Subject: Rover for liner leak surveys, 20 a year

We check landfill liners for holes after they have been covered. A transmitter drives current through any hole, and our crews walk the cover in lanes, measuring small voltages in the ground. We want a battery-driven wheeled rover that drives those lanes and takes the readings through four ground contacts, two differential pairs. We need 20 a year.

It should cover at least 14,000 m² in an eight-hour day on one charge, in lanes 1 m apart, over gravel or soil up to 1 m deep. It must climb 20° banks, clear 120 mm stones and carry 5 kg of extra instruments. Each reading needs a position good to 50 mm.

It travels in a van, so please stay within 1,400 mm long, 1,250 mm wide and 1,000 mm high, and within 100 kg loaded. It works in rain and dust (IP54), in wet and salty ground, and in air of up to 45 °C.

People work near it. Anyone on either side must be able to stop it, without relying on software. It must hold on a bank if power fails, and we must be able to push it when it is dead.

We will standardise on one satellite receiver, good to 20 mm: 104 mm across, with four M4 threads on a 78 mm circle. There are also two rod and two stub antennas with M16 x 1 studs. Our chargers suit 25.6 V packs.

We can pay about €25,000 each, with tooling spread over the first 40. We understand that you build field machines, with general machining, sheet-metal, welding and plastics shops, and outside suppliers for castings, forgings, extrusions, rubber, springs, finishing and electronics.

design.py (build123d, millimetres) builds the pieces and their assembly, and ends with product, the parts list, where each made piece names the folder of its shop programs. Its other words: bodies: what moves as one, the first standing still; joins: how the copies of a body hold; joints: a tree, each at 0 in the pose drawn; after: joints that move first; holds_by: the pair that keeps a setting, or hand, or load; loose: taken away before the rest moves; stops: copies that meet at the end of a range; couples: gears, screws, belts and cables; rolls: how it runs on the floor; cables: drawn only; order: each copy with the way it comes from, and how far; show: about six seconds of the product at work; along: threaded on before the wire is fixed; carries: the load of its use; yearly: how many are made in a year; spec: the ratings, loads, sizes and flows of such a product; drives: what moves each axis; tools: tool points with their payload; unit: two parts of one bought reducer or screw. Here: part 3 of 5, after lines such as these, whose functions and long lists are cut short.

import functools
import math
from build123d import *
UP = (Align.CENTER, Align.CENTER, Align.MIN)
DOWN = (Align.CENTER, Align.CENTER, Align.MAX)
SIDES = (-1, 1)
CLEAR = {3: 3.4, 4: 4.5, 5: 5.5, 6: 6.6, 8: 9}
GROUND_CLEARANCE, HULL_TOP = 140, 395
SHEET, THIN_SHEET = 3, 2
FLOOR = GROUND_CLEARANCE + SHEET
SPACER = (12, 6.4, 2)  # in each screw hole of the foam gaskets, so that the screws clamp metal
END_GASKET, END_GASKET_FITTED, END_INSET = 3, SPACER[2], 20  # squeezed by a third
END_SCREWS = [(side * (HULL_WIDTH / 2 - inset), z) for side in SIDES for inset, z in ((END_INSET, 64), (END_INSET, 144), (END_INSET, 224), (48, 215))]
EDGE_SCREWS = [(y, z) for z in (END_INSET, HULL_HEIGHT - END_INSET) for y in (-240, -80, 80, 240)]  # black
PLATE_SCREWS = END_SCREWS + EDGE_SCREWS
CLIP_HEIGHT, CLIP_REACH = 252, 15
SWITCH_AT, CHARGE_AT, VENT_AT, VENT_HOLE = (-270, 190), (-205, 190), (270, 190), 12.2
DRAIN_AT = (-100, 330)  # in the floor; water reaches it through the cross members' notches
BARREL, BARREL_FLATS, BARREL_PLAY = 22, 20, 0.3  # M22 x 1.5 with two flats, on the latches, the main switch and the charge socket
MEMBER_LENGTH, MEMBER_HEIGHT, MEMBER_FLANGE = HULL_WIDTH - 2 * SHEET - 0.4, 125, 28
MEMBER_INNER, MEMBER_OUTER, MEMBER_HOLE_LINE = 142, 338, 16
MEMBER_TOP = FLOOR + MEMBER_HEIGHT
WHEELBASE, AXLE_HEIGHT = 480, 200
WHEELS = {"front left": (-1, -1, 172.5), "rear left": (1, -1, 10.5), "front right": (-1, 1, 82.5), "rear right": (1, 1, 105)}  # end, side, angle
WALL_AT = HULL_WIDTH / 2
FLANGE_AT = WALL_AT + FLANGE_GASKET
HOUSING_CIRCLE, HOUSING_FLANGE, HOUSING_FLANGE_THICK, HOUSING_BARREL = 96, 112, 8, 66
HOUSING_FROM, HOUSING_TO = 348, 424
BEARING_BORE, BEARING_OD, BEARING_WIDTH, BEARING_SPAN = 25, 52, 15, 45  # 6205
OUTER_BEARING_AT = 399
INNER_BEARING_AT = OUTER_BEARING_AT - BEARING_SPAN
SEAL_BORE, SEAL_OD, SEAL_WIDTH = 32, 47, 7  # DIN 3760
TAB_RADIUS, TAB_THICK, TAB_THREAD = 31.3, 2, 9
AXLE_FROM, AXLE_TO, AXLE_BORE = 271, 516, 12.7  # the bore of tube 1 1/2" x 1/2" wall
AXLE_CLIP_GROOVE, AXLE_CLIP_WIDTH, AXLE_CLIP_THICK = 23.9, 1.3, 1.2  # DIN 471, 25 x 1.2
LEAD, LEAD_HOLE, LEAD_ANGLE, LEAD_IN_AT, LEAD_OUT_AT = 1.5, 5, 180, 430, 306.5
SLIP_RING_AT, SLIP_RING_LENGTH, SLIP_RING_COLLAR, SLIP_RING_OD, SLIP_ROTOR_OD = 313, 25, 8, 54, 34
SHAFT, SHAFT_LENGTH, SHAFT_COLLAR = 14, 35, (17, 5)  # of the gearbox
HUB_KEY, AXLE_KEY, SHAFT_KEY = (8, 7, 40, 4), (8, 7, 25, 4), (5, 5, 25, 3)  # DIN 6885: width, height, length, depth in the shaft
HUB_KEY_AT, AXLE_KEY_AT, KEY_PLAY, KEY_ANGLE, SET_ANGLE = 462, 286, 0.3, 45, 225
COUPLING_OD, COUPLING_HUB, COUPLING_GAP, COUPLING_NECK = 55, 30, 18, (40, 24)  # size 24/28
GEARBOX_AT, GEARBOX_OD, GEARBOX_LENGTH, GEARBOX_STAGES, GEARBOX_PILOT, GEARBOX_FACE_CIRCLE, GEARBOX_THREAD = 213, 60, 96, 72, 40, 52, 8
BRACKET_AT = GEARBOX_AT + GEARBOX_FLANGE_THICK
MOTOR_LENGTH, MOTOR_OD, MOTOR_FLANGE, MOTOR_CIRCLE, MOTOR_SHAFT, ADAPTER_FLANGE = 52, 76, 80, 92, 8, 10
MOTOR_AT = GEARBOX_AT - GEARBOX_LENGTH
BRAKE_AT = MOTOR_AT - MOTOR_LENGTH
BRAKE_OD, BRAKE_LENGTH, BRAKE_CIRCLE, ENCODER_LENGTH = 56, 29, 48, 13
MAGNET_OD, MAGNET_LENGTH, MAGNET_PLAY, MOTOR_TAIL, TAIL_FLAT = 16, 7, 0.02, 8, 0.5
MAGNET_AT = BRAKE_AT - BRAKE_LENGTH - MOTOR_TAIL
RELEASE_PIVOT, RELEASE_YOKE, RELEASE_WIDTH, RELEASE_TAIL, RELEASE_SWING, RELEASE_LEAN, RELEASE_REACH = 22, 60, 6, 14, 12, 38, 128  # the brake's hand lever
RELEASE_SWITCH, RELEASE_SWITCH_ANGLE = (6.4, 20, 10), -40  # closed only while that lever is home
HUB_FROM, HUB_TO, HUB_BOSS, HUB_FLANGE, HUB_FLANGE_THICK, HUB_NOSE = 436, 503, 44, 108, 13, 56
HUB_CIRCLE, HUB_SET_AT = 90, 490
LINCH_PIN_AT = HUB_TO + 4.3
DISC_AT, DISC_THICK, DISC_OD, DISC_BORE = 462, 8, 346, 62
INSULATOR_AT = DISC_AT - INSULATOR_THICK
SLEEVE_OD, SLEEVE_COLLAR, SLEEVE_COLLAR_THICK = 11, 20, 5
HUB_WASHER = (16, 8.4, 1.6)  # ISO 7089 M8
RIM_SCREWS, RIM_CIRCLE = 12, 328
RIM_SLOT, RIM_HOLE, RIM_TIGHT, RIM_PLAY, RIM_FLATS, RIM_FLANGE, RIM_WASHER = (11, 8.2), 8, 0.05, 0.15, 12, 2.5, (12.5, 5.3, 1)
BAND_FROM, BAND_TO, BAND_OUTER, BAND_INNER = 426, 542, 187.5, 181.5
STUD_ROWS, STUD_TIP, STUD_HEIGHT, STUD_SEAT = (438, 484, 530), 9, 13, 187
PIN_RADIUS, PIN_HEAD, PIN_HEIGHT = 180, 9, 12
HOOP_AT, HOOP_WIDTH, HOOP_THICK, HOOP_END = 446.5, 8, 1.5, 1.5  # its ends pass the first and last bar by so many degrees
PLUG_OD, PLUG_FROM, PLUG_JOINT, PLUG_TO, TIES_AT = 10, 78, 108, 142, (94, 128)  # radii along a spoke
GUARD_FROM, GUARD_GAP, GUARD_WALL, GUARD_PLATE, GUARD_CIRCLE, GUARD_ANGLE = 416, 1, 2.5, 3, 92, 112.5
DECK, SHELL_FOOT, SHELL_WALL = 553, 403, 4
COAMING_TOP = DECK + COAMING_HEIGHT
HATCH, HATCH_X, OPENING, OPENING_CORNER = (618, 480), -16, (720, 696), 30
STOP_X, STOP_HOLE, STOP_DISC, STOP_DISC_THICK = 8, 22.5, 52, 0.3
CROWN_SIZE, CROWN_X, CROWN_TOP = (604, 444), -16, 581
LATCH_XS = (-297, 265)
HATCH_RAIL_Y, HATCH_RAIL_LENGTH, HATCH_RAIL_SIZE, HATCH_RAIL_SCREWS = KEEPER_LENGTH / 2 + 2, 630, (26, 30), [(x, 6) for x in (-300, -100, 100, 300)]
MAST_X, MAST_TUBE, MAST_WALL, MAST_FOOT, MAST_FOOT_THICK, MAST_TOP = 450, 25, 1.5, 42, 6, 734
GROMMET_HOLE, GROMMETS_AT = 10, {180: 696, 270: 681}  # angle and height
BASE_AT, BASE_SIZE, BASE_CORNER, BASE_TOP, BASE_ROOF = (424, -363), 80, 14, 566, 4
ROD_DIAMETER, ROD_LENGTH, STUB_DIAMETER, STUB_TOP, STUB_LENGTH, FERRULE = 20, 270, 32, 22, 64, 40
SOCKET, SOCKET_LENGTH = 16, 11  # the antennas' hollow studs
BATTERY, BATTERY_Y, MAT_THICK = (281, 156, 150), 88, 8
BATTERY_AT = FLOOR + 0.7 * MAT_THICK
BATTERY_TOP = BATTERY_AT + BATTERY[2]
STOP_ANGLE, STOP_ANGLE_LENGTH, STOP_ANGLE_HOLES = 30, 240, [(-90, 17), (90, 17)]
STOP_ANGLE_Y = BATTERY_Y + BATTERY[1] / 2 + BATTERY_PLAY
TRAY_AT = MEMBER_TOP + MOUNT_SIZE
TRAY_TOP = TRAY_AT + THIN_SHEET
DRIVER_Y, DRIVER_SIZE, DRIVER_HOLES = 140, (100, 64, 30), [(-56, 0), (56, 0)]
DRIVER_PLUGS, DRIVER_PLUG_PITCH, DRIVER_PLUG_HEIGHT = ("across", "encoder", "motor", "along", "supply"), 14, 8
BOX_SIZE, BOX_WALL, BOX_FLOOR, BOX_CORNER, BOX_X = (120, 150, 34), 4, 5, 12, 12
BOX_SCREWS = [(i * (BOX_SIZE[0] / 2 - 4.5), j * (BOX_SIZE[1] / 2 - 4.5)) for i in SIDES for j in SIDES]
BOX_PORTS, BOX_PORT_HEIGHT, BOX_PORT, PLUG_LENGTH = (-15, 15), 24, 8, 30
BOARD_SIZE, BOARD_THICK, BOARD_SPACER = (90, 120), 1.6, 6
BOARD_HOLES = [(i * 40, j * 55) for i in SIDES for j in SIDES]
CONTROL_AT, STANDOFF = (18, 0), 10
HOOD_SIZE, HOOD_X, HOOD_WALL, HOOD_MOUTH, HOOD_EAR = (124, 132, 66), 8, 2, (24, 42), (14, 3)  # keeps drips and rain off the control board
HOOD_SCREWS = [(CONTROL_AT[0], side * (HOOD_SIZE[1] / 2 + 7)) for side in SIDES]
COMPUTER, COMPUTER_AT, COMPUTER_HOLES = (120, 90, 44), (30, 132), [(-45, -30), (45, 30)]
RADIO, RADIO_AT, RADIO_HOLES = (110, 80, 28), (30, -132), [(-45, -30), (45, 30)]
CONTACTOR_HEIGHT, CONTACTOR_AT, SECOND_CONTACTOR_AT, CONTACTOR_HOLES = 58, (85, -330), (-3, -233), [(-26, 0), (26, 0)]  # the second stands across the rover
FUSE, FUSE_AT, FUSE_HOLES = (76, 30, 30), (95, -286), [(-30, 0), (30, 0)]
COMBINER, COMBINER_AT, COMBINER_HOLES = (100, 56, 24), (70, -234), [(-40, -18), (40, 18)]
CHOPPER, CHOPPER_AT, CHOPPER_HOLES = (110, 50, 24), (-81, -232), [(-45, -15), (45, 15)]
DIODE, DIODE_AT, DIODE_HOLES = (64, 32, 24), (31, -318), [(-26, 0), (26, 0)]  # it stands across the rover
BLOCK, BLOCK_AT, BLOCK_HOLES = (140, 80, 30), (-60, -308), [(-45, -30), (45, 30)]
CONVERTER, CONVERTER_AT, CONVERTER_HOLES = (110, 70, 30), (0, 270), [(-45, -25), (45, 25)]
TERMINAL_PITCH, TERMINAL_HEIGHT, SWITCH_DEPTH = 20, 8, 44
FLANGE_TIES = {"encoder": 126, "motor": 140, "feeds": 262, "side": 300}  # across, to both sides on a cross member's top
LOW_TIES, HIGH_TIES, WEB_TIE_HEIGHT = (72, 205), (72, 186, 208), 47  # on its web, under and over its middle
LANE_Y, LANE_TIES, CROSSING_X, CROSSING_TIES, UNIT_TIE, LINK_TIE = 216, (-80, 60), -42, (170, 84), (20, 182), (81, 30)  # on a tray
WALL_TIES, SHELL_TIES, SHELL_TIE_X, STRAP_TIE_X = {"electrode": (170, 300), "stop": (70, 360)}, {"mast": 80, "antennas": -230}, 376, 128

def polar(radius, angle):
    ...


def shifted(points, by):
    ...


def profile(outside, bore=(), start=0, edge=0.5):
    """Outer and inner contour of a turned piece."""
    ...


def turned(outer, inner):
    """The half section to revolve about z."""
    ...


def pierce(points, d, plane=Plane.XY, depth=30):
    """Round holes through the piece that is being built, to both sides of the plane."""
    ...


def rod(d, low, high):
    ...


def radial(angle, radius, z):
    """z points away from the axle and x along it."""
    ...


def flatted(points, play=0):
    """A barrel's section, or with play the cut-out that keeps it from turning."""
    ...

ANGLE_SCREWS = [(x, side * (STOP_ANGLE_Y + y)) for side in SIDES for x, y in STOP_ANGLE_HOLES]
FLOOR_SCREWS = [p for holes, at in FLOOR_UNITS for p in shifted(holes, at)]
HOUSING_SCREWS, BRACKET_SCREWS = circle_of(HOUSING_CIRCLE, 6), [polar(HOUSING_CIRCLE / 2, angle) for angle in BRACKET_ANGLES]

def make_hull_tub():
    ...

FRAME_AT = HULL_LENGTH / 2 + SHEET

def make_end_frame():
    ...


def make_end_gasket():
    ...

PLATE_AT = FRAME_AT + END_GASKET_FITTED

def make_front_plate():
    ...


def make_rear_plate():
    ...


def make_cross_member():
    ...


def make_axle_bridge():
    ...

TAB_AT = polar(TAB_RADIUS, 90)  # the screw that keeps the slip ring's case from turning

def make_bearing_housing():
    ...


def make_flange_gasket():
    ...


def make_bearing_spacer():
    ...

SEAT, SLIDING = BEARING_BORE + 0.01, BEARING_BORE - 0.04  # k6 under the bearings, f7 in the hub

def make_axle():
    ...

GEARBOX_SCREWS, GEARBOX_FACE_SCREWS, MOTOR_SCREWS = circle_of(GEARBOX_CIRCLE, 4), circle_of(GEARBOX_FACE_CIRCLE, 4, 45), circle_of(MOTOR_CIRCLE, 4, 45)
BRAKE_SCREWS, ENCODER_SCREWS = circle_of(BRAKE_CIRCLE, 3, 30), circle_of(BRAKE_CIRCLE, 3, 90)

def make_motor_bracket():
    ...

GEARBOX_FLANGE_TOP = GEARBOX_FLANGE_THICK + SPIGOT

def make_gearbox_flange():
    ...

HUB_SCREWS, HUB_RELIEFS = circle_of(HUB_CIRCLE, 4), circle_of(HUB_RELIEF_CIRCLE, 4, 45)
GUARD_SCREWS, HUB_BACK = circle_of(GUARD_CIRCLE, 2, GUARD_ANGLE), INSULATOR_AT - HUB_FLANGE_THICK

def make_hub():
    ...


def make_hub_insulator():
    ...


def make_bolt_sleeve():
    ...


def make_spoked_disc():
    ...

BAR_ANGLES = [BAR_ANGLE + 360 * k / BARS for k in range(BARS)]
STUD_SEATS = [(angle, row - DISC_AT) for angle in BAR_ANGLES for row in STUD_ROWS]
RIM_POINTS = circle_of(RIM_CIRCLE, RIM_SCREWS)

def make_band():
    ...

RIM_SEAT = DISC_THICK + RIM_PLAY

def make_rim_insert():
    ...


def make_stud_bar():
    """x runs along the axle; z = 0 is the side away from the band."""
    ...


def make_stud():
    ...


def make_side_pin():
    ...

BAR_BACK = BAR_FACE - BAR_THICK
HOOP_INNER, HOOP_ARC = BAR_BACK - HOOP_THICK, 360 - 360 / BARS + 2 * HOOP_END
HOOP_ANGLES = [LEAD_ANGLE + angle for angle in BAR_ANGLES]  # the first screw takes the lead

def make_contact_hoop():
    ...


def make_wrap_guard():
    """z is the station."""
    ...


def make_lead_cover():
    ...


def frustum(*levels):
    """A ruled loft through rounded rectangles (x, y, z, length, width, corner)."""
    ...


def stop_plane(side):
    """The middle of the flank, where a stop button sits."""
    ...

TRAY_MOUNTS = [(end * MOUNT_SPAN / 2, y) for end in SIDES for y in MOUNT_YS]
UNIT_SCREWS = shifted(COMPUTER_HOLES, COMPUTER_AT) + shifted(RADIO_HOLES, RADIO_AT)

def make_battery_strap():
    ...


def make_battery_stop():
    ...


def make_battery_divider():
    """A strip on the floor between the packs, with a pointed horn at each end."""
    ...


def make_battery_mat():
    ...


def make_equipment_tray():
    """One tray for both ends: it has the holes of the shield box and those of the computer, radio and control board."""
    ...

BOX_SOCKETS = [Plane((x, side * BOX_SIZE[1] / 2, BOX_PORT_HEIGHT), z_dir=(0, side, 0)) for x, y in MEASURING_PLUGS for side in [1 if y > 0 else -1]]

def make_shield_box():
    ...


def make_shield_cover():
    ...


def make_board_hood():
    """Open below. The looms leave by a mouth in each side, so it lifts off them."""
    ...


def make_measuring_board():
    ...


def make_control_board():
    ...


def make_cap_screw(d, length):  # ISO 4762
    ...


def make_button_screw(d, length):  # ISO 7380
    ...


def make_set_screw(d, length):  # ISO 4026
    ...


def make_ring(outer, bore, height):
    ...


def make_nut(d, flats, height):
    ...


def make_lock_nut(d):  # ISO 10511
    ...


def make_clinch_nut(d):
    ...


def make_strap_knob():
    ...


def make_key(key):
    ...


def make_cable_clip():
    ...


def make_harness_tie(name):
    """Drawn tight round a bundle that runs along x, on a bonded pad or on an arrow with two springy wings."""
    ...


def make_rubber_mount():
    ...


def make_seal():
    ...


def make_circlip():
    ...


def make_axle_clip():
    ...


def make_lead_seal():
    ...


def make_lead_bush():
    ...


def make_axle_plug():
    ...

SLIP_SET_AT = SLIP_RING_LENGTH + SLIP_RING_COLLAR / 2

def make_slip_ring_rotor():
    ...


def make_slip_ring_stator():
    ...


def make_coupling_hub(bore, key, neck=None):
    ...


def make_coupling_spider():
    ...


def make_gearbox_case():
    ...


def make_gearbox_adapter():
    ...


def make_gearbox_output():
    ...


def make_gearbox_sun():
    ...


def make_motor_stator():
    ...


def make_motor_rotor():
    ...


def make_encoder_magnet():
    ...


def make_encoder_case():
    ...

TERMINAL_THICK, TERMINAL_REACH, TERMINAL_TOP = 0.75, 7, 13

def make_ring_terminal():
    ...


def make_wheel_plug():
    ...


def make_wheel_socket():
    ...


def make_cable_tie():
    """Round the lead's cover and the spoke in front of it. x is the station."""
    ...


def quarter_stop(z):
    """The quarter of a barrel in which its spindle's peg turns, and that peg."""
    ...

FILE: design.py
def make_stub_antenna():
    """Nearly round at its foot and square at its top."""
    with BuildPart() as antenna:
        add(frustum((0, 0, 0, STUB_DIAMETER, STUB_DIAMETER, STUB_DIAMETER / 2 - 1), (0, 0, STUB_LENGTH, STUB_TOP, STUB_TOP, 4)))
        fillet(antenna.edges().group_by(Axis.Z)[-1], 1.5)
        Cylinder(SOCKET / 2, SOCKET_LENGTH, align=DOWN)
    return antenna.part


# ---------------------------------------------------------------- Bought electrics
BATTERY_SOCKET = (95, -48)


def make_battery():
    length, width, height = BATTERY
    with BuildPart() as battery:
        Box(*BATTERY, align=UP)
        fillet(battery.edges().filter_by(Axis.Z), 10)
        chamfer(battery.edges().group_by(Axis.Z)[0], 5)
        with Locations((0, 40, height)):  # the handle
            Box(120, 20, 32, align=UP)
            Box(100, 20, 24, align=UP, mode=Mode.SUBTRACT)
        with Locations((*BATTERY_SOCKET, height)):
            Cylinder(17, 8, align=UP)
            Cylinder(12, 16, mode=Mode.SUBTRACT)
    return battery.part


def make_battery_plug():
    with BuildPart() as plug:
        revolve(turned(*profile([(24, 8), (32, 28)], start=-7, edge=1)), Axis.Z)
    return plug.part


def make_unit(size, holes, d):
    """A boxed unit with tapped holes in its base and rows of terminals or sockets on top."""
    length, width, height = size
    with BuildPart() as unit:
        Box(*size, align=UP)
        fillet(unit.edges().filter_by(Axis.Z), 4)
        with Locations((0, 0, height)):
            with GridLocations(TERMINAL_PITCH, 2 * TERMINAL_PITCH, length // TERMINAL_PITCH - 1, max(width // (2 * TERMINAL_PITCH), 1)):
                Box(10, 12, TERMINAL_HEIGHT, align=UP)
        add(pierce(holes, d, depth=9), mode=Mode.SUBTRACT)
    return unit.part


def make_contactor():
    with BuildPart() as contactor:
        with BuildSketch():
            SlotOverall(68, 18)
        extrude(amount=9)
        Cylinder(20, CONTACTOR_HEIGHT, align=UP)
        with Locations((0, 0, CONTACTOR_HEIGHT)):
            with GridLocations(TERMINAL_PITCH, 0, 2, 1):
                Cylinder(4, TERMINAL_HEIGHT, align=UP)
        add(pierce(CONTACTOR_HOLES, 5), mode=Mode.SUBTRACT)
    return contactor.part


def make_driver():
    length, width, height = DRIVER_SIZE
    with BuildPart() as driver:
        Box(length + 24, width, 3, align=UP)
        Box(*DRIVER_SIZE, align=UP)
        with Locations((0, (width + DRIVER_PLUG_HEIGHT) / 2, height / 2)):
            with GridLocations(DRIVER_PLUG_PITCH, 0, len(DRIVER_PLUGS), 1):
                Box(11, DRIVER_PLUG_HEIGHT, 14)  # keyed plugs
        add(pierce(DRIVER_HOLES, CLEAR[4]), mode=Mode.SUBTRACT)
    return driver.part


SWITCH_BARREL = 12


def make_main_switch():
    with BuildPart() as switch:
        Box(48, 48, SWITCH_DEPTH, align=DOWN)
        extrude(flatted([(0, 0)]), SWITCH_BARREL)
        add([rod(12.1, -6, SWITCH_BARREL), quarter_stop(SWITCH_BARREL - 4)[0]], mode=Mode.SUBTRACT)
    return switch.part


def make_main_switch_knob():
    with BuildPart() as knob:
        revolve(turned(*profile([(12, SWITCH_BARREL + 0.2), (40, SWITCH_BARREL + 4)], start=-6)), Axis.Z)
        add(quarter_stop(SWITCH_BARREL - 4)[1])
        with Locations((0, 0, SWITCH_BARREL + 4)):
            Box(10, 38, 14, align=UP)
    return knob.part


CHARGE_DEPTH = 24


def make_charge_socket():
    with BuildPart() as socket:
        extrude(flatted([(0, 0)]), -CHARGE_DEPTH)
        revolve(turned(*profile([(30, 3), (26, 15)])), Axis.Z)  # with its cap on
    return socket.part


def make_vent():
    with BuildPart() as vent:
        revolve(turned(*profile([(12, 0), (18, 6)], start=-10)), Axis.Z)
    return vent.part


def make_drain_nut():
    with BuildPart() as nut:
        add(make_nut(12, 17, 6))
        Box(3, 24, 3, mode=Mode.SUBTRACT)  # lets water in at the floor's level
    return nut.part


def make_panel_socket():
    with BuildPart() as socket:
        add([make_nut(4, 11, 3), rod(BOX_PORT, -BOX_WALL - 2, 11)])
    return socket.part


def make_panel_plug():
    with BuildPart() as plug:
        revolve(turned(*profile([(12, 16), (9, PLUG_LENGTH)], start=4)), Axis.Z)
        add(rod(BOX_PORT, 4, 11), mode=Mode.SUBTRACT)
    return plug.part


# ---------------------------------------------------------------- Bought units
SPRING_BRAKE_OD = 56  # coil body's diameter
SPRING_BRAKE_L = 29  # length from the mounting face
SPRING_BRAKE_PCD = 48  # circle of the three mounting screws
SPRING_BRAKE_HOLE = 3.2  # hole for a mounting screw
SPRING_BRAKE_SLEEVE = 5.5  # diameter of the spacer sleeves round the screws
SPRING_BRAKE_FLANGE = 0  # thickness of the steel flange on z = 0; 0 if the disc rubs on the machine's own face
SPRING_BRAKE_DISC = 5  # friction disc's thickness
SPRING_BRAKE_PLATE = 3  # armature plate's thickness
SPRING_BRAKE_GAP = 0.15  # air gap when braked
SPRING_BRAKE_BORE = 8  # hub's bore, H7
SPRING_BRAKE_KEY = 2  # keyway's width
SPRING_BRAKE_KH = 1  # keyway's depth in the hub
SPRING_BRAKE_HUB = 14  # hub's outer diameter
SPRING_BRAKE_HL = 10  # hub's length
SPRING_BRAKE_WIRE = 1.3  # lead's outer diameter
BRAKE_BACK_HOLES = [(x, -y) for x, y in ENCODER_SCREWS]  # tapped for the encoder


def spring_brake_helper(d, low, high):
    """Upright round bars where the three screws pass."""
    with BuildPart() as bars:
        with Locations(*[(SPRING_BRAKE_PCD / 2 * math.cos(math.radians(a)), SPRING_BRAKE_PCD / 2 * math.sin(math.radians(a)), (low + high) / 2) for a in (90, 210, 330)]):
            Cylinder(d / 2, high - low)
    return bars.part


def make_spring_brake_body():
    low = SPRING_BRAKE_FLANGE + SPRING_BRAKE_DISC + SPRING_BRAKE_PLATE + SPRING_BRAKE_GAP
    with BuildPart() as body:
        with Locations((0, 0, (low + SPRING_BRAKE_L) / 2)):
            Cylinder(SPRING_BRAKE_OD / 2, SPRING_BRAKE_L - low)
        chamfer(body.edges().group_by(Axis.Z)[-1], 0.01 * SPRING_BRAKE_OD)
        with Locations((0, 0, SPRING_BRAKE_L)):
            Cylinder(SPRING_BRAKE_PCD * 0.36, 1.6, mode=Mode.SUBTRACT)  # shallow recess on the back
        add(spring_brake_helper(SPRING_BRAKE_SLEEVE, 0, low + 1))
        if SPRING_BRAKE_FLANGE:
            with Locations((0, 0, SPRING_BRAKE_FLANGE / 2)):
                Cylinder(SPRING_BRAKE_OD / 2, SPRING_BRAKE_FLANGE)
        with Locations((0, 0, SPRING_BRAKE_L / 2)):
            Cylinder(SPRING_BRAKE_HUB / 2 + 0.5, SPRING_BRAKE_L, mode=Mode.SUBTRACT)
        add(spring_brake_helper(SPRING_BRAKE_HOLE, 0, SPRING_BRAKE_L), mode=Mode.SUBTRACT)
        with Locations((0, -SPRING_BRAKE_OD / 2, low + 0.3 * (SPRING_BRAKE_L - low))):
            Box(2 * SPRING_BRAKE_WIRE + 1, 6, SPRING_BRAKE_WIRE + 1, mode=Mode.SUBTRACT)  # where the leads come out
        add(pierce(BRAKE_BACK_HOLES, 3, Plane.XY.offset(SPRING_BRAKE_L), 8), mode=Mode.SUBTRACT)
        add([pierce([(0, RELEASE_PIVOT)], 4.1, Plane.YZ.offset(side * SPRING_BRAKE_OD / 2), 4) for side in SIDES], mode=Mode.SUBTRACT)
        with Locations((0, 1 - SPRING_BRAKE_OD / 2, RELEASE_PIVOT - RELEASE_WIDTH / 2)):
            Box(6, 5, 2, align=(Align.CENTER, Align.MAX, Align.MAX))  # the hand lever rests against this lug
        back, tail = polar(RELEASE_WIDTH / 2, RELEASE_SWING)[0], polar(RELEASE_TAIL, RELEASE_SWING)[1]
        with Locations(*[(side * (SPRING_BRAKE_OD / 2 - 1), RELEASE_TAIL - 2, RELEASE_PIVOT - back - tail) for side in SIDES]):
            Box(8, 6, 2, align=DOWN)  # and tipped back, its tails meet these
    return body.part


def make_release_lever():
    """A yoke on two pins in the brake's body. Tipped back it draws the armature off the disc, and stays so on its cams."""
    r = RELEASE_YOKE / 2
    with BuildPart() as lever:
        add(Pos(0, 0, -RELEASE_WIDTH / 2) * make_ring(2 * r + 4, 2 * r, RELEASE_WIDTH))
        split(bisect_by=Plane.XZ.offset(RELEASE_TAIL), keep=Keep.BOTTOM)
        add([radial(angle, 0, 0) * rod(4, SPRING_BRAKE_OD / 2 - 3.5, r + 1) for angle in (0, 180)])
        add(radial(90 - RELEASE_LEAN, 0, 0) * rod(5, r + 1, RELEASE_REACH))
        with Locations(polar(RELEASE_REACH, 90 - RELEASE_LEAN)):
            Sphere(8)
    return lever.part


SWITCH_SEAT = Rot(0, 0, RELEASE_SWITCH_ANGLE) * Pos((SPRING_BRAKE_OD + RELEASE_SWITCH[0]) / 2, 0, RELEASE_PIVOT - RELEASE_WIDTH / 2)


def make_release_switch():
    """On the brake's side, its plunger pressed in by the lever's yoke. The yoke leaves it by 4 when the lever is tipped."""
    with BuildPart() as switch:
        with Locations((0, 0, -0.6)):
            Box(*RELEASE_SWITCH, align=DOWN)
        Cylinder(1.5, 1, align=DOWN)
    return switch.part


def make_spring_brake_plate():
    low = SPRING_BRAKE_FLANGE + SPRING_BRAKE_DISC
    with BuildPart() as plate:
        with Locations((0, 0, low + SPRING_BRAKE_PLATE / 2)):
            Cylinder(SPRING_BRAKE_OD / 2 - 0.5, SPRING_BRAKE_PLATE)
            Cylinder(SPRING_BRAKE_HUB / 2 + 0.5, SPRING_BRAKE_PLATE, mode=Mode.SUBTRACT)
        add(spring_brake_helper(SPRING_BRAKE_SLEEVE + 0.4, low, low + SPRING_BRAKE_PLATE), mode=Mode.SUBTRACT)  # it slides on the sleeves
    return plate.part


def make_spring_brake_rotor():
    with BuildPart() as rotor:
        with Locations((0, 0, SPRING_BRAKE_FLANGE + SPRING_BRAKE_DISC / 2)):
            Cylinder((SPRING_BRAKE_PCD - SPRING_BRAKE_SLEEVE) / 2 - 1, SPRING_BRAKE_DISC)
        with Locations((0, 0, SPRING_BRAKE_FLANGE + SPRING_BRAKE_HL / 2)):
            Cylinder(SPRING_BRAKE_HUB / 2, SPRING_BRAKE_HL)
            Cylinder(SPRING_BRAKE_BORE / 2, SPRING_BRAKE_HL, mode=Mode.SUBTRACT)
            Box(SPRING_BRAKE_KEY, SPRING_BRAKE_BORE / 2 + SPRING_BRAKE_KH, SPRING_BRAKE_HL, align=(Align.CENTER, Align.MIN, Align.CENTER), mode=Mode.SUBTRACT)
    return rotor.part


def make_spring_brake_leads():
    low = SPRING_BRAKE_FLANGE + SPRING_BRAKE_DISC + SPRING_BRAKE_PLATE + SPRING_BRAKE_GAP
    with BuildPart() as leads:  # the first 15 mm of about 300
        with Locations(*[Location((x, -SPRING_BRAKE_OD / 2 - 6, low + 0.3 * (SPRING_BRAKE_L - low)), (90, 0, 0)) for x in (-0.55 * SPRING_BRAKE_WIRE, 0.55 * SPRING_BRAKE_WIRE)]):
            Cylinder(SPRING_BRAKE_WIRE / 2, 17.5)
    return leads.part


EMERGENCY_STOP_D = 22  # threaded body in the hole
EMERGENCY_STOP_COLLAR = 29.5  # collar diameter
EMERGENCY_STOP_COLLAR_H = 11  # collar height
EMERGENCY_STOP_HEAD = 30  # mushroom head diameter
EMERGENCY_STOP_HEAD_H = 19  # head height
EMERGENCY_STOP_RISE = 39  # head's top above the panel, without a key
EMERGENCY_STOP_TRAVEL = 5  # travel to the latch
EMERGENCY_STOP_KEY_D = 0  # lock barrel in the head, 0 for twist release
EMERGENCY_STOP_PANEL = 2  # panel thickness that it is drawn for
EMERGENCY_STOP_MAX_PANEL = 5  # thickest panel
EMERGENCY_STOP_NUT = 29  # fixing ring diameter
EMERGENCY_STOP_NUT_H = 6  # fixing ring height
EMERGENCY_STOP_DEEP = 47  # depth behind the panel's front, without solder tabs
EMERGENCY_STOP_BLOCK_W = 10  # width of one contact block
EMERGENCY_STOP_BLOCK_L = 38  # length of the contact blocks
EMERGENCY_STOP_BLOCKS = 2  # contact blocks side by side
EMERGENCY_STOP_SCREW = 5.5  # head of a terminal screw, turned from behind (0: solder tabs)
EMERGENCY_STOP_TERM_W = 0  # solder tab's width (0: screw terminals)
EMERGENCY_STOP_TERM_T = 0  # solder tab's thickness
EMERGENCY_STOP_TERM_L = 0  # solder tab's length


def make_emergency_stop_body():
    with BuildPart() as body:
        Cylinder(EMERGENCY_STOP_COLLAR / 2, EMERGENCY_STOP_COLLAR_H, align=(Align.CENTER, Align.CENTER, Align.MIN))
        fillet(body.edges().group_by(Axis.Z)[-1], 1.2)
        Cylinder(EMERGENCY_STOP_D / 2, EMERGENCY_STOP_MAX_PANEL + EMERGENCY_STOP_NUT_H + 2, rotation=(180, 0, 0), align=(Align.CENTER, Align.CENTER, Align.MIN))
        with Locations((0, 0, EMERGENCY_STOP_COLLAR_H)):
            Cylinder(0.41 * EMERGENCY_STOP_D + 0.15, 2 * EMERGENCY_STOP_TRAVEL + 2, mode=Mode.SUBTRACT)  # the head's stem slides here
    return body.part


def make_emergency_stop_head():
    with BuildPart() as head:
        with Locations((0, 0, EMERGENCY_STOP_RISE - EMERGENCY_STOP_HEAD_H / 2)):
            Cylinder(EMERGENCY_STOP_HEAD / 2, EMERGENCY_STOP_HEAD_H)
        fillet(head.edges().group_by(Axis.Z)[-1], 0.5 * EMERGENCY_STOP_HEAD_H)
        fillet(head.edges().group_by(Axis.Z)[0], 1.5)
        with Locations((0, 0, EMERGENCY_STOP_COLLAR_H - 0.8)):
            Cylinder(0.41 * EMERGENCY_STOP_D, EMERGENCY_STOP_RISE - EMERGENCY_STOP_COLLAR_H - 2, align=(Align.CENTER, Align.CENTER, Align.MIN))
        if EMERGENCY_STOP_KEY_D:
            with Locations((0, 0, EMERGENCY_STOP_RISE - 1)):
                Cylinder(EMERGENCY_STOP_KEY_D / 2, 5, align=(Align.CENTER, Align.CENTER, Align.MIN))
            with Locations((0, 0, EMERGENCY_STOP_RISE + 4)):
                Box(2, 0.55 * EMERGENCY_STOP_KEY_D, 6, mode=Mode.SUBTRACT)  # keyway
        else:
            with BuildSketch(Plane.XY.offset(EMERGENCY_STOP_RISE)):  # arrows that show the way to turn
                for a in (0, 120, 240):
                    SlotArc(CenterArc((0, 0), 0.19 * EMERGENCY_STOP_HEAD, a, 60), 0.035 * EMERGENCY_STOP_HEAD)
                    with Locations(Location((0.19 * EMERGENCY_STOP_HEAD * math.cos(math.radians(a)), 0.19 * EMERGENCY_STOP_HEAD * math.sin(math.radians(a)), 0), (0, 0, a + 30))):
                        RegularPolygon(0.07 * EMERGENCY_STOP_HEAD, 3)
            extrude(amount=-0.7, mode=Mode.SUBTRACT)
    return head.part


def make_emergency_stop_nut():
    with BuildPart() as nut:
        with Locations((0, 0, -EMERGENCY_STOP_PANEL - EMERGENCY_STOP_NUT_H / 2)):
            Cylinder(EMERGENCY_STOP_NUT / 2, EMERGENCY_STOP_NUT_H)
            with PolarLocations(EMERGENCY_STOP_NUT / 2, 12):
                Cylinder(0.05 * EMERGENCY_STOP_NUT, EMERGENCY_STOP_NUT_H, mode=Mode.SUBTRACT)
            Cylinder(EMERGENCY_STOP_D / 2, EMERGENCY_STOP_NUT_H, mode=Mode.SUBTRACT)
    return nut.part


def make_emergency_stop_contacts():
    top = -EMERGENCY_STOP_MAX_PANEL - EMERGENCY_STOP_NUT_H - 2
    with BuildPart() as contacts:
        with Locations((0, 0, top - 3)):
            Box(EMERGENCY_STOP_COLLAR, EMERGENCY_STOP_COLLAR, 6)  # coupling on the body's end
        fillet(contacts.edges().filter_by(Axis.Z), 2)
        with Locations((0, 0, (top - 6 - EMERGENCY_STOP_DEEP) / 2)):
            with GridLocations(EMERGENCY_STOP_BLOCK_W, 0, EMERGENCY_STOP_BLOCKS, 1):
                Box(EMERGENCY_STOP_BLOCK_W - 0.3, EMERGENCY_STOP_BLOCK_L, EMERGENCY_STOP_DEEP + top - 6)
        if EMERGENCY_STOP_SCREW:
            with GridLocations(EMERGENCY_STOP_BLOCK_W, EMERGENCY_STOP_BLOCK_L, EMERGENCY_STOP_BLOCKS, 2):
                with Locations((0, 0, 8 - EMERGENCY_STOP_DEEP)):
                    Box(4.5, 12, 4.5, mode=Mode.SUBTRACT)  # the wire goes in at the block's end
            with GridLocations(EMERGENCY_STOP_BLOCK_W, EMERGENCY_STOP_BLOCK_L - 10, EMERGENCY_STOP_BLOCKS, 2):
                with Locations((0, 0, -EMERGENCY_STOP_DEEP)):
                    Cylinder(EMERGENCY_STOP_SCREW / 2 + 0.5, 6, mode=Mode.SUBTRACT)
                with Locations((0, 0, 2.2 - EMERGENCY_STOP_DEEP)):
                    Cylinder(EMERGENCY_STOP_SCREW / 2, 2.4)  # terminal screw, sunk
                with Locations((0, 0, 1 - EMERGENCY_STOP_DEEP)):
                    Box(EMERGENCY_STOP_SCREW, 1, 1.6, mode=Mode.SUBTRACT)
        else:
            with Locations((0, 0, -EMERGENCY_STOP_DEEP - EMERGENCY_STOP_TERM_L / 2)):
                with GridLocations(EMERGENCY_STOP_BLOCK_W, EMERGENCY_STOP_BLOCK_L - 1.6 * EMERGENCY_STOP_TERM_W, EMERGENCY_STOP_BLOCKS, 2):
                    Box(EMERGENCY_STOP_TERM_W, EMERGENCY_STOP_TERM_T, EMERGENCY_STOP_TERM_L)
    return contacts.part


LINCH_PIN_D = 4.5  # pin diameter
LINCH_PIN_L = 36  # length under the head
LINCH_PIN_HEAD = 8.5  # head diameter
LINCH_PIN_TALL = 8  # head height
LINCH_PIN_RING = 33  # ring, outside diameter
LINCH_PIN_WIRE = 2  # ring wire


def make_linch_pin_pin():
    with BuildPart() as pin:
        with Locations((0, 0, LINCH_PIN_TALL / 2)):
            Cylinder(LINCH_PIN_HEAD / 2, LINCH_PIN_TALL)
        fillet(pin.edges().filter_by(GeomType.CIRCLE).sort_by(Axis.Z)[-1], 0.25 * LINCH_PIN_HEAD)
        with Locations((0, 0, -LINCH_PIN_L / 2)):
            Cylinder(LINCH_PIN_D / 2, LINCH_PIN_L)
        chamfer(pin.edges().filter_by(GeomType.CIRCLE).sort_by(Axis.Z)[0], 0.6 * LINCH_PIN_D, 0.25 * LINCH_PIN_D)  # the tapered tip
        with Locations(Location((0, 0, LINCH_PIN_TALL / 2), (0, 90, 0))):
            Cylinder(LINCH_PIN_WIRE / 2 + 0.15, LINCH_PIN_HEAD + 1, mode=Mode.SUBTRACT)  # the ring's ends turn in this hole
    return pin.part


def make_linch_pin_ring():
    r = (LINCH_PIN_RING - LINCH_PIN_WIRE) / 2
    out = (LINCH_PIN_HEAD + LINCH_PIN_WIRE) / 2
    down = math.sqrt(r * r - out * out)  # from the hole to the ring's middle
    lean = math.asin((LINCH_PIN_D + LINCH_PIN_WIRE + 0.1) / 2 / (down + r))  # closed, the ring rests on the pin's side
    with BuildPart() as ring:
        with BuildLine(Plane.XZ) as path:  # the two ends are bent straight into the head
            Line((0.5, 0), (out, 0))
            ThreePointArc((out, 0), (0, -down - r), (-out, 0))
            Line((-out, 0), (-0.5, 0))
            fillet([v for v in path.vertices() if abs(v.X) > 1], 1.5 * LINCH_PIN_WIRE)
        with BuildSketch(Plane((0.5, 0, 0), z_dir=(1, 0, 0))):
            Circle(LINCH_PIN_WIRE / 2)
        sweep(path=path.wires()[0])
    return Pos(0, 0, LINCH_PIN_TALL / 2) * Rot(math.degrees(lean), 0, 0) * ring.part


# ---------------------------------------------------------------- Where everything sits
def axle_plane(end, side):
    """z runs outward from the middle of the rover, y is up."""
    return Plane((end * WHEELBASE / 2, 0, AXLE_HEIGHT), (-side, 0, 0), (0, side, 0)).location


def member_plane(x, way):
    """A cross member whose web stands at x and whose flanges point that way."""
    return Plane((x, 0, FLOOR + MEMBER_HEIGHT / 2), (0, way, 0), (way, 0, 0)).location


def end_plane(end, at, way):
    return Plane((end * at, 0, GROUND_CLEARANCE), (0, way * end, 0), (way * end, 0, 0)).location


def on(frames, z=0, points=((0, 0),), turn=Rot()):
    """A place at each point of each frame, z along it."""
    return [frame * Pos(x, y, z) * turn for frame in frames for x, y in points]


FLIP, WORLD = Rot(180, 0, 0), [Pos()]
KEYED_FLIP = Rot(0, 0, KEY_ANGLE) * FLIP * Rot(0, 0, -KEY_ANGLE)
FIXED = [axle_plane(end, side) for end, side, _ in WHEELS.values()]
TURNING = [axle_plane(end, side) * Rot(0, 0, angle) for end, side, angle in WHEELS.values()]
BRAKES = on(FIXED, BRAKE_AT, turn=FLIP)
RELEASES = [f * Pos(0, 0, BRAKE_AT - RELEASE_PIVOT) * Rot(0, 90 - 90 * end * side, 0) for f, (end, side, _) in zip(FIXED, WHEELS.values())]  # leaning to the hatch
PLUGS = [f * radial(LEAD_ANGLE, 0, DISC_AT - PLUG_OD / 2) for f in TURNING]
HOOP_SEATS = [radial(angle, HOOP_INNER - 0.02 - TERMINAL_THICK * (k == 0), HOOP_AT) * FLIP for k, angle in enumerate(HOOP_ANGLES)]
TERMINAL = HOOP_SEATS[0] * Pos(0, 0, -TERMINAL_THICK) * Rot(0, 0, 180)
LINCH_PINS = [f * radial(KEY_ANGLE, SLIDING / 2, LINCH_PIN_AT) * Rot(0, 0, -90) for f in TURNING]
MEMBERS = [member_plane(end * x, end * way) for x, way in ((MEMBER_INNER, 1), (MEMBER_OUTER, -1)) for end in SIDES]
BRIDGES = [Pos(end * WHEELBASE / 2, side * (WALL_AT - SHEET), MEMBER_TOP) * Rot(0, 0, 90 - 90 * side) for end, side, _ in WHEELS.values()]
FRAMES = [end_plane(end, FRAME_AT, -1) for end in SIDES]
PLATES = [end_plane(end, PLATE_AT, 1) for end in SIDES]
WALLS = [Plane((0, side * (WALL_AT - SHEET), CLIP_HEIGHT), (side, 0, 0), (0, -side, 0)).location for side in SIDES]
TRAYS = [Pos(end * WHEELBASE / 2, 0, TRAY_AT) * Rot(0, 0, 90 - 90 * end) for end in SIDES]
BOX = TRAYS[0] * Pos(BOX_X, 0, THIN_SHEET)
CONTROL = TRAYS[1] * Pos(*CONTROL_AT, STANDOFF)
DRIVERS = [Plane((end * MEMBER_OUTER, side * DRIVER_Y, FLOOR + MEMBER_HEIGHT / 2), (0, end, 0), (end, 0, 0)).location for end, side, _ in WHEELS.values()]
BATTERY_PLACES = [(0, side * BATTERY_Y) for side in SIDES]
DIODE_PLACE = Pos(*DIODE_AT, FLOOR) * Rot(0, 0, 90)
CONTACTOR_PLACES = [Pos(*CONTACTOR_AT, FLOOR), Pos(*SECOND_CONTACTOR_AT, FLOOR) * Rot(0, 0, 90)]
BATTERIES = on(WORLD, BATTERY_AT, BATTERY_PLACES)
ANGLES = [Pos(0, side * STOP_ANGLE_Y, FLOOR) * Rot(0, 0, 90 - 90 * side) for side in SIDES]
STRAP_SCREWS = [(end * (MEMBER_INNER + MEMBER_HOLE_LINE), side * BATTERY_Y) for end in SIDES for side in SIDES]
MOUNTS = [p for end in SIDES for p in shifted(TRAY_MOUNTS, (end * WHEELBASE / 2, 0))]
STOPS = [stop_plane(side).location * Pos(0, 0, STOP_DISC_THICK) for side in SIDES]
LATCHES = [Pos(x, 0, CROWN_TOP) * Rot(0, 0, 90 - 90 * end) for x, end in zip(LATCH_XS, SIDES)]
HATCH_RAILS = [Pos(HATCH_X, side * HATCH_RAIL_Y, COAMING_TOP - SHELL_WALL) * Rot(0, 0, 90 + 90 * side) for side in SIDES]
HEAD = Pos(MAST_X, 0, MAST_TOP)
GROMMETS = [Pos(MAST_X, 0, z) * Rot(0, 0, angle) for angle, z in GROMMETS_AT.items()]
BASE = Pos(*BASE_AT, BASE_TOP)
UNDER_LID = Rot(0, 0, 90) * FLIP
DISC_FACE, TAB_FACE = DISC_AT + DISC_THICK, SLIP_RING_AT + SLIP_RING_LENGTH
COUPLING_SEATS = ((SHAFT, AXLE_FROM - COUPLING_GAP - COUPLING_HUB / 2), (SLIDING, AXLE_FROM + COUPLING_HUB / 2))
ABOVE, BELOW, NOSE, TAIL, RIGHT = [0, 0, 1], [0, 0, -1], [-1, 0, 0], [1, 0, 0], [0, 1, 0]

def harness_ties():
    """For each tie: what it holds, its kind, the piece that carries it, its place, and the ways of its bundle and of its foot."""
    middle, inner, outer = FLOOR + MEMBER_HEIGHT / 2, MEMBER_INNER + MEMBER_HOLE_LINE, MEMBER_OUTER - MEMBER_HOLE_LINE
    for n, end in enumerate(SIDES, 1):
        near, far, tray = f"Cross member-{n}", f"Cross member-{n + 2}", f"Equipment tray-{n}"
        for k, (member, x) in enumerate(((near, inner), (far, outer))):
            yield ("feeds", end, k), "Loom tie", member, (end * x, -FLANGE_TIES["feeds"], MEMBER_TOP), TAIL, ABOVE
        for side in SIDES:
            for lead, kind in (("motor", "Motor tie"), ("encoder", "Signal tie")):
                yield (lead, end, side), kind, far, (end * outer, side * FLANGE_TIES[lead], MEMBER_TOP), TAIL, ABOVE
            for y in LOW_TIES:
                yield ("under", end, side * y), "Motor tie", far, (end * MEMBER_OUTER, side * y, middle - WEB_TIE_HEIGHT), RIGHT, (end, 0, 0)
            yield ("across", end, side), "Signal tie", far, (end * MEMBER_OUTER, side * HIGH_TIES[0], middle + WEB_TIE_HEIGHT), RIGHT, (end, 0, 0)
            yield ("lane", end, side), "Loom tie" if end > 0 else "Pair tie", tray, (end * (WHEELBASE / 2 + LANE_TIES[0]), side * LANE_Y, TRAY_TOP), TAIL, ABOVE
            if end > 0 or side < 0:
                yield ("along", end, side), "Signal tie", tray, (end * (WHEELBASE / 2 + LANE_TIES[1]), side * LANE_Y, TRAY_TOP), TAIL, ABOVE
    for side, y in zip(SIDES, HIGH_TIES[:0:-1]):
        yield ("pack", side), "Power tie", "Cross member-2", (MEMBER_INNER, -y, middle + WEB_TIE_HEIGHT), ABOVE, NOSE
        yield ("side", side), "Signal tie", "Cross member-1", (-inner, side * FLANGE_TIES["side"], MEMBER_TOP), TAIL, ABOVE
        yield ("box", side), "Pair tie", "Equipment tray-1", (-WHEELBASE / 2 - UNIT_TIE[0], side * UNIT_TIE[1], TRAY_TOP), RIGHT, ABOVE
        for k, across in enumerate(CROSSING_TIES):
            yield ("crossing", side, k), "Loom tie", "Equipment tray-2", (WHEELBASE / 2 + CROSSING_X, side * across, TRAY_TOP), RIGHT, ABOVE
        for lead, (x, z) in WALL_TIES.items():
            yield (lead, side), "Wall tie", "Hull tub-1", (x, side * (WALL_AT - SHEET), z), TAIL, (0, -side, 0)
    for leads, y in SHELL_TIES.items():
        yield leads, "Coax tie", "Shell-1", (SHELL_TIE_X, y, SHELL_FOOT + SHELL_WALL), TAIL, ABOVE
    yield "switch", "Power tie", "Cross member-2", (inner, -FLANGE_TIES["side"], MEMBER_TOP), TAIL, ABOVE
    yield "charge", "Loom tie", "Equipment tray-2", (WHEELBASE / 2 + UNIT_TIE[0], -UNIT_TIE[1], TRAY_TOP), TAIL, ABOVE
    yield "link", "Signal tie", "Equipment tray-2", (WHEELBASE / 2 + LINK_TIE[0], LINK_TIE[1], TRAY_TOP), RIGHT, ABOVE
    yield "strap", "Strap tie", "Battery strap-1", (STRAP_TIE_X, -BATTERY_Y, BATTERY_TOP + THIN_SHEET), RIGHT, ABOVE


TIES = {holds: (kind, carrier, Plane(*place).location) for holds, kind, carrier, *place in harness_ties()}

if __name__ == "__main__":
    cap = functools.cache(make_cap_screw)
    button = functools.cache(make_button_screw)

    def put(piece, places):
        return [place * piece for place in places]

    def ties(name):
        return put(make_harness_tie(name), [place for kind, _, place in TIES.values() if kind == name])

    assembly = Compound(children=[
        # Hull
        Pos(0, 0, GROUND_CLEARANCE) * make_hull_tub(),  # Hull tub-1
        *put(make_cross_member(), MEMBERS),  # Cross member
        *put(make_axle_bridge(), BRIDGES),  # Axle bridge
        *put(make_end_frame(), FRAMES),  # End frame
        *put(make_clinch_nut(6), on(FRAMES, SHEET, PLATE_SCREWS)),  # Frame nut
        *put(make_clinch_nut(6), on(WORLD, MEMBER_TOP - THIN_SHEET, STRAP_SCREWS, FLIP)),  # Strap nut
        *put(make_clinch_nut(4), on(WORLD, MEMBER_TOP - THIN_SHEET, MOUNTS, FLIP)),  # Mount nut
        *put(make_clinch_nut(4), on(DRIVERS, -THIN_SHEET, DRIVER_HOLES, FLIP)),  # Driver nut
        *put(make_end_gasket(), on(PLATES, -END_GASKET_FITTED)),  # End gasket
        *put(make_ring(*SPACER), on(PLATES, -END_GASKET_FITTED, PLATE_SCREWS)),  # Plate spacer
        PLATES[0] * make_front_plate(),  # Front plate-1
        PLATES[1] * make_rear_plate(),  # Rear plate-1
        *put(button(6, 12), on(PLATES, THIN_SHEET, END_SCREWS)),  # Plate screw
        *put(button(6, 12), on(PLATES, THIN_SHEET, EDGE_SCREWS)),  # Edge screw
        *put(make_cable_clip(), WALLS),  # Cable clip
        *put(button(6, 16), on(WALLS, -SHEET, turn=FLIP)),  # Clip screw
        *put(make_lock_nut(6), on(WALLS, 2)),  # Clip nut
        PLATES[1] * Pos(*SWITCH_AT) * make_main_switch(),  # Main switch-1
        PLATES[1] * Pos(*SWITCH_AT, THIN_SHEET) * make_nut(BARREL, 27, 5),  # Main switch nut-1
        PLATES[1] * Pos(*SWITCH_AT) * make_main_switch_knob(),  # Main switch knob-1
        PLATES[1] * Pos(*CHARGE_AT, THIN_SHEET) * make_charge_socket(),  # Charge socket-1
        PLATES[1] * Pos(*CHARGE_AT, -5) * make_nut(BARREL, 27, 5),  # Charge socket nut-1
        PLATES[1] * Pos(*VENT_AT, THIN_SHEET) * make_vent(),  # Vent-1
        PLATES[1] * Pos(*VENT_AT, -5) * make_nut(12, 15, 5),  # Vent nut-1
        Pos(*DRAIN_AT, GROUND_CLEARANCE) * FLIP * make_vent(),  # Drain-1
        Pos(*DRAIN_AT, FLOOR) * make_drain_nut(),  # Drain nut-1
        # Motor groups
        *put(make_motor_bracket(), on(FIXED, BRACKET_AT)),  # Motor bracket
        *put(button(5, 12), on(FIXED, WALL_AT, BRACKET_SCREWS)),  # Bracket screw
        *put(make_gearbox_case(), on(FIXED, GEARBOX_AT)),  # Gearbox case
        *put(make_gearbox_adapter(), on(FIXED, GEARBOX_AT)),  # Gearbox adapter
        *put(make_gearbox_output(), on(TURNING, GEARBOX_AT)),  # Gearbox output
        *put(make_gearbox_sun(), on(FIXED, GEARBOX_AT)),  # Gearbox sun
        *put(make_gearbox_flange(), on(FIXED, GEARBOX_AT)),  # Gearbox flange
        *put(cap(5, 16), on(FIXED, GEARBOX_AT + GEARBOX_FLANGE_TOP, GEARBOX_FACE_SCREWS)),  # Gearbox face screw
        *put(cap(6, 16), on(FIXED, GEARBOX_AT, GEARBOX_SCREWS, FLIP)),  # Gearbox screw
        *put(make_motor_stator(), on(FIXED, MOTOR_AT)),  # Motor stator
        *put(make_motor_rotor(), on(FIXED, MOTOR_AT)),  # Motor rotor
        *put(cap(5, 16), on(FIXED, MOTOR_AT - 7, MOTOR_SCREWS, FLIP)),  # Motor screw
        *put(make_spring_brake_body(), BRAKES),  # Brake body
        *put(make_spring_brake_plate(), BRAKES),  # Brake plate
        *put(make_spring_brake_rotor(), BRAKES),  # Brake disc
        *put(make_spring_brake_leads(), BRAKES),  # Brake leads
        *put(make_release_lever(), RELEASES),  # Brake lever
        *put(make_release_switch(), [place * SWITCH_SEAT for place in BRAKES]),  # Brake switch
        *put(cap(3, 35), on(FIXED, BRAKE_AT - BRAKE_LENGTH, BRAKE_SCREWS, FLIP)),  # Brake screw
        *put(make_encoder_case(), on(FIXED, BRAKE_AT - BRAKE_LENGTH)),  # Encoder case
        *put(make_encoder_magnet(), on(FIXED, MAGNET_AT)),  # Encoder magnet
        *put(make_set_screw(3, 4), [f * radial(SET_ANGLE, MOTOR_SHAFT / 2 - TAIL_FLAT + 4, MAGNET_AT + MAGNET_LENGTH / 2) for f in FIXED]),  # Encoder set screw
        *put(cap(3, 16), on(FIXED, BRAKE_AT - BRAKE_LENGTH - ENCODER_LENGTH + 3, ENCODER_SCREWS, FLIP)),  # Encoder screw
        *put(make_coupling_hub(SHAFT, SHAFT_KEY, COUPLING_NECK), on(TURNING, AXLE_FROM - COUPLING_GAP - COUPLING_HUB)),  # Gearbox coupling hub
        *put(make_coupling_spider(), on(TURNING, AXLE_FROM - COUPLING_GAP)),  # Coupling spider
        # Axle cartridges
        *put(make_bearing_housing(), on(FIXED, FLANGE_AT)),  # Bearing housing
        *put(cap(8, 25), on(FIXED, FLANGE_AT + HOUSING_FLANGE_THICK, HOUSING_SCREWS)),  # Housing screw
        *put(make_flange_gasket(), on(FIXED, WALL_AT)),  # Flange gasket
        *put(make_ring(BEARING_OD, 34, BEARING_WIDTH), [f * Pos(0, 0, z) for f in FIXED for z in (OUTER_BEARING_AT, INNER_BEARING_AT)]),  # Bearing outer ring
        *put(make_ring(33.6, BEARING_BORE, BEARING_WIDTH), [f * Pos(0, 0, z) for f in TURNING for z in (OUTER_BEARING_AT, INNER_BEARING_AT)]),  # Bearing inner ring
        *put(make_bearing_spacer(), on(TURNING, INNER_BEARING_AT + BEARING_WIDTH)),  # Bearing spacer
        *put(make_circlip(), on(FIXED, INNER_BEARING_AT - 2)),  # Circlip
        *put(make_seal(), on(FIXED, HOUSING_TO - SEAL_WIDTH)),  # Shaft seal
        *put(make_axle(), on(TURNING, AXLE_FROM)),  # Axle
        *put(make_lead_seal(), [f * radial(LEAD_ANGLE, SEAL_BORE / 2 - 0.5, LEAD_IN_AT) for f in TURNING]),  # Lead seal
        *put(make_lead_bush(), [f * radial(LEAD_ANGLE, BEARING_BORE / 2, LEAD_OUT_AT) for f in TURNING]),  # Lead bush
        *put(make_axle_plug(), on(TURNING, HUB_TO - 2)),  # Axle plug
        *put(make_axle_clip(), on(TURNING, INNER_BEARING_AT - AXLE_CLIP_THICK)),  # Axle circlip
        *put(make_slip_ring_rotor(), on(TURNING, SLIP_RING_AT)),  # Slip ring rotor
        *put(make_slip_ring_stator(), on(FIXED, SLIP_RING_AT)),  # Slip ring stator
        *put(make_set_screw(3, 4), [f * radial(SET_ANGLE, SLIDING / 2 + 4, SLIP_RING_AT + SLIP_SET_AT) for f in TURNING]),  # Slip ring set screw
        *put(make_ring(6, 3.2, HOUSING_FROM - TAB_FACE), on(FIXED, TAB_FACE, [TAB_AT])),  # Tab sleeve
        *put(cap(3, 20), on(FIXED, TAB_FACE - TAB_THICK, [TAB_AT], FLIP)),  # Tab screw
        *put(make_key(AXLE_KEY), [f * radial(KEY_ANGLE, BEARING_BORE / 2 - AXLE_KEY[3], AXLE_KEY_AT) for f in TURNING]),  # Coupling key
        *put(make_coupling_hub(BEARING_BORE, AXLE_KEY), on(TURNING, AXLE_FROM + COUPLING_HUB, turn=KEYED_FLIP)),  # Axle coupling hub
        *put(make_set_screw(5, 12), [f * radial(SET_ANGLE, shaft / 2 + 12, z) for f in TURNING for shaft, z in COUPLING_SEATS]),  # Coupling set screw
        # Wheels
        *put(make_key(HUB_KEY), [f * radial(KEY_ANGLE, BEARING_BORE / 2 - HUB_KEY[3], HUB_KEY_AT) for f in TURNING]),  # Hub key
        *put(make_hub(), on(TURNING, INSULATOR_AT)),  # Hub
        *put(make_hub_insulator(), on(TURNING, INSULATOR_AT)),  # Hub insulator
        *put(make_spoked_disc(), on(TURNING, DISC_AT)),  # Spoked disc
        *put(make_bolt_sleeve(), on(TURNING, DISC_FACE, HUB_SCREWS)),  # Bolt sleeve
        *put(make_ring(*HUB_WASHER), on(TURNING, DISC_FACE + SLEEVE_COLLAR_THICK, HUB_SCREWS)),  # Hub washer
        *put(cap(8, 35), on(TURNING, DISC_FACE + SLEEVE_COLLAR_THICK + HUB_WASHER[2], HUB_SCREWS)),  # Hub screw
        *put(cap(6, 16), [f * radial(90 * k, SLIDING / 2 + 16, HUB_SET_AT) for f in TURNING for k in range(4)]),  # Hub set screw
        *put(make_linch_pin_pin(), LINCH_PINS),  # Linch pin
        *put(make_linch_pin_ring(), LINCH_PINS),  # Linch ring
        *put(make_band(), on(TURNING, DISC_AT)),  # Band
        *put(make_rim_insert(), [f * Rot(0, 0, 360 * k / RIM_SCREWS) * Pos(RIM_CIRCLE / 2, 0, DISC_AT) * Rot(0, 0, 30) for f in TURNING for k in range(RIM_SCREWS)]),  # Rim insert
        *put(make_ring(*RIM_WASHER), on(TURNING, DISC_AT + RIM_SEAT, RIM_POINTS)),  # Rim washer
        *put(cap(5, 10), on(TURNING, DISC_AT + RIM_SEAT + RIM_WASHER[2], RIM_POINTS)),  # Rim screw
        *put(make_stud_bar(), [f * radial(angle, BAR_BACK, DISC_AT) for f in TURNING for angle in BAR_ANGLES]),  # Stud bar
        *put(make_stud(), [f * radial(angle, STUD_SEAT, DISC_AT + z) * Rot(0, 0, 90) for f in TURNING for angle, z in STUD_SEATS]),  # Stud
        *put(make_side_pin(), on(TURNING, BAND_TO, [polar(PIN_RADIUS, angle) for angle in BAR_ANGLES])),  # Side pin
        *put(make_contact_hoop(), on(TURNING, HOOP_AT, turn=Rot(0, 0, HOOP_ANGLES[0] - HOOP_END))),  # Contact hoop
        *put(button(4, 6), [f * seat for f in TURNING for seat in HOOP_SEATS]),  # Hoop screw
        *put(make_ring_terminal(), [f * TERMINAL for f in TURNING]),  # Ring terminal
        *put(make_wheel_socket(), PLUGS),  # Wheel socket
        *put(make_wheel_plug(), PLUGS),  # Wheel plug
        *put(make_wrap_guard(), TURNING),  # Wrap guard
        *put(button(4, 12), on(TURNING, HUB_BACK - GUARD_PLATE, GUARD_SCREWS, FLIP)),  # Guard screw
        *put(make_lead_cover(), on(TURNING, turn=Rot(0, 0, LEAD_ANGLE))),  # Lead cover
        *put(make_cable_tie(), [f * radial(LEAD_ANGLE, r, 0) for f in TURNING for r in TIES_AT]),  # Cable tie
        # Batteries and power
        Pos(0, 0, FLOOR) * Rot(0, 0, 90) * make_battery_divider(),  # Battery divider-1
        *put(make_battery_mat(), on(WORLD, FLOOR, BATTERY_PLACES)),  # Battery mat
        *put(make_battery_stop(), ANGLES),  # Battery stop
        *put(make_clinch_nut(6), on(ANGLES, THIN_SHEET, STOP_ANGLE_HOLES)),  # Battery stop nut
        *put(button(6, 10), on(WORLD, GROUND_CLEARANCE, ANGLE_SCREWS, FLIP)),  # Battery stop screw
        *put(make_battery(), BATTERIES),  # Battery
        *put(make_battery_plug(), on(BATTERIES, BATTERY[2], [BATTERY_SOCKET])),  # Battery plug
        *put(make_battery_strap(), on(WORLD, MEMBER_TOP, BATTERY_PLACES, Rot(0, 0, 90))),  # Battery strap
        *put(make_strap_knob(), on(WORLD, MEMBER_TOP + THIN_SHEET, STRAP_SCREWS)),  # Strap screw
        *put(make_contactor(), CONTACTOR_PLACES),  # Contactor
        Pos(*FUSE_AT, FLOOR) * make_unit(FUSE, FUSE_HOLES, 5),  # Main fuse-1
        Pos(*COMBINER_AT, FLOOR) * make_unit(COMBINER, COMBINER_HOLES, 5),  # Battery combiner-1
        Pos(*CHOPPER_AT, FLOOR) * make_unit(CHOPPER, CHOPPER_HOLES, 5),  # Brake chopper-1
        DIODE_PLACE * make_unit(DIODE, DIODE_HOLES, 5),  # Blocking diode-1
        Pos(*BLOCK_AT, FLOOR) * make_unit(BLOCK, BLOCK_HOLES, 5),  # Fuse block-1
        Pos(*CONVERTER_AT, FLOOR) * make_unit(CONVERTER, CONVERTER_HOLES, 5),  # Converter-1
        *put(button(5, 10), on(WORLD, GROUND_CLEARANCE, FLOOR_SCREWS, FLIP)),  # Floor screw
        *put(make_driver(), DRIVERS),  # Motor driver
        *put(button(4, 8), on(DRIVERS, 3, DRIVER_HOLES)),  # Driver screw
        # Electronics
        *put(make_rubber_mount(), on(WORLD, MEMBER_TOP, MOUNTS)),  # Rubber mount
        *put(make_equipment_tray(), TRAYS),  # Equipment tray
        *put(make_lock_nut(4), on(WORLD, TRAY_TOP, MOUNTS)),  # Tray nut
        BOX * make_shield_box(),  # Shield box-1
        *put(make_ring(6, 3.2, BOARD_SPACER), on([BOX], BOX_FLOOR, BOARD_HOLES)),  # Board spacer
        BOX * Pos(0, 0, BOX_FLOOR + BOARD_SPACER) * make_measuring_board(),  # Measuring board-1
        *put(cap(3, 12), on([BOX], BOX_FLOOR + BOARD_SPACER + BOARD_THICK, BOARD_HOLES)),  # Measuring board screw
        *put(make_panel_socket(), [BOX * plane.location for plane in BOX_SOCKETS]),  # Panel socket
        *put(make_panel_plug(), [BOX * plane.location for plane in BOX_SOCKETS]),  # Panel plug
        BOX * Pos(0, 0, BOX_SIZE[2]) * make_shield_cover(),  # Shield cover-1
        *put(button(4, 8), on([BOX], BOX_SIZE[2] + THIN_SHEET, BOX_SCREWS) + on([BOX], -THIN_SHEET, BOX_SCREWS, FLIP)),  # Box screw
        *put(make_ring(4.2, 3, STANDOFF), on([CONTROL], -STANDOFF, BOARD_HOLES)),  # Standoff
        CONTROL * make_control_board(),  # Control board-1
        *put(cap(3, 8), on([CONTROL], BOARD_THICK, BOARD_HOLES)),  # Control board screw
        TRAYS[1] * Pos(0, 0, THIN_SHEET) * make_board_hood(),  # Board hood-1
        *put(make_clinch_nut(4), on(TRAYS[1:], 0, HOOD_SCREWS, FLIP)),  # Hood nut
        *put(button(4, 8), on(TRAYS[1:], THIN_SHEET + HOOD_EAR[1], HOOD_SCREWS)),  # Hood screw
        TRAYS[1] * Pos(*COMPUTER_AT, THIN_SHEET) * make_unit(COMPUTER, COMPUTER_HOLES, 4),  # Computer-1
        TRAYS[1] * Pos(*RADIO_AT, THIN_SHEET) * make_unit(RADIO, RADIO_HOLES, 4),  # Radio-1
        *put(button(4, 8), on(TRAYS[1:], 0, UNIT_SCREWS, FLIP)),  # Unit screw
        # Harness
        *ties("Signal tie"),  # Signal tie
        *ties("Motor tie"),  # Motor tie
        *ties("Pair tie"),  # Pair tie
        *ties("Loom tie"),  # Loom tie
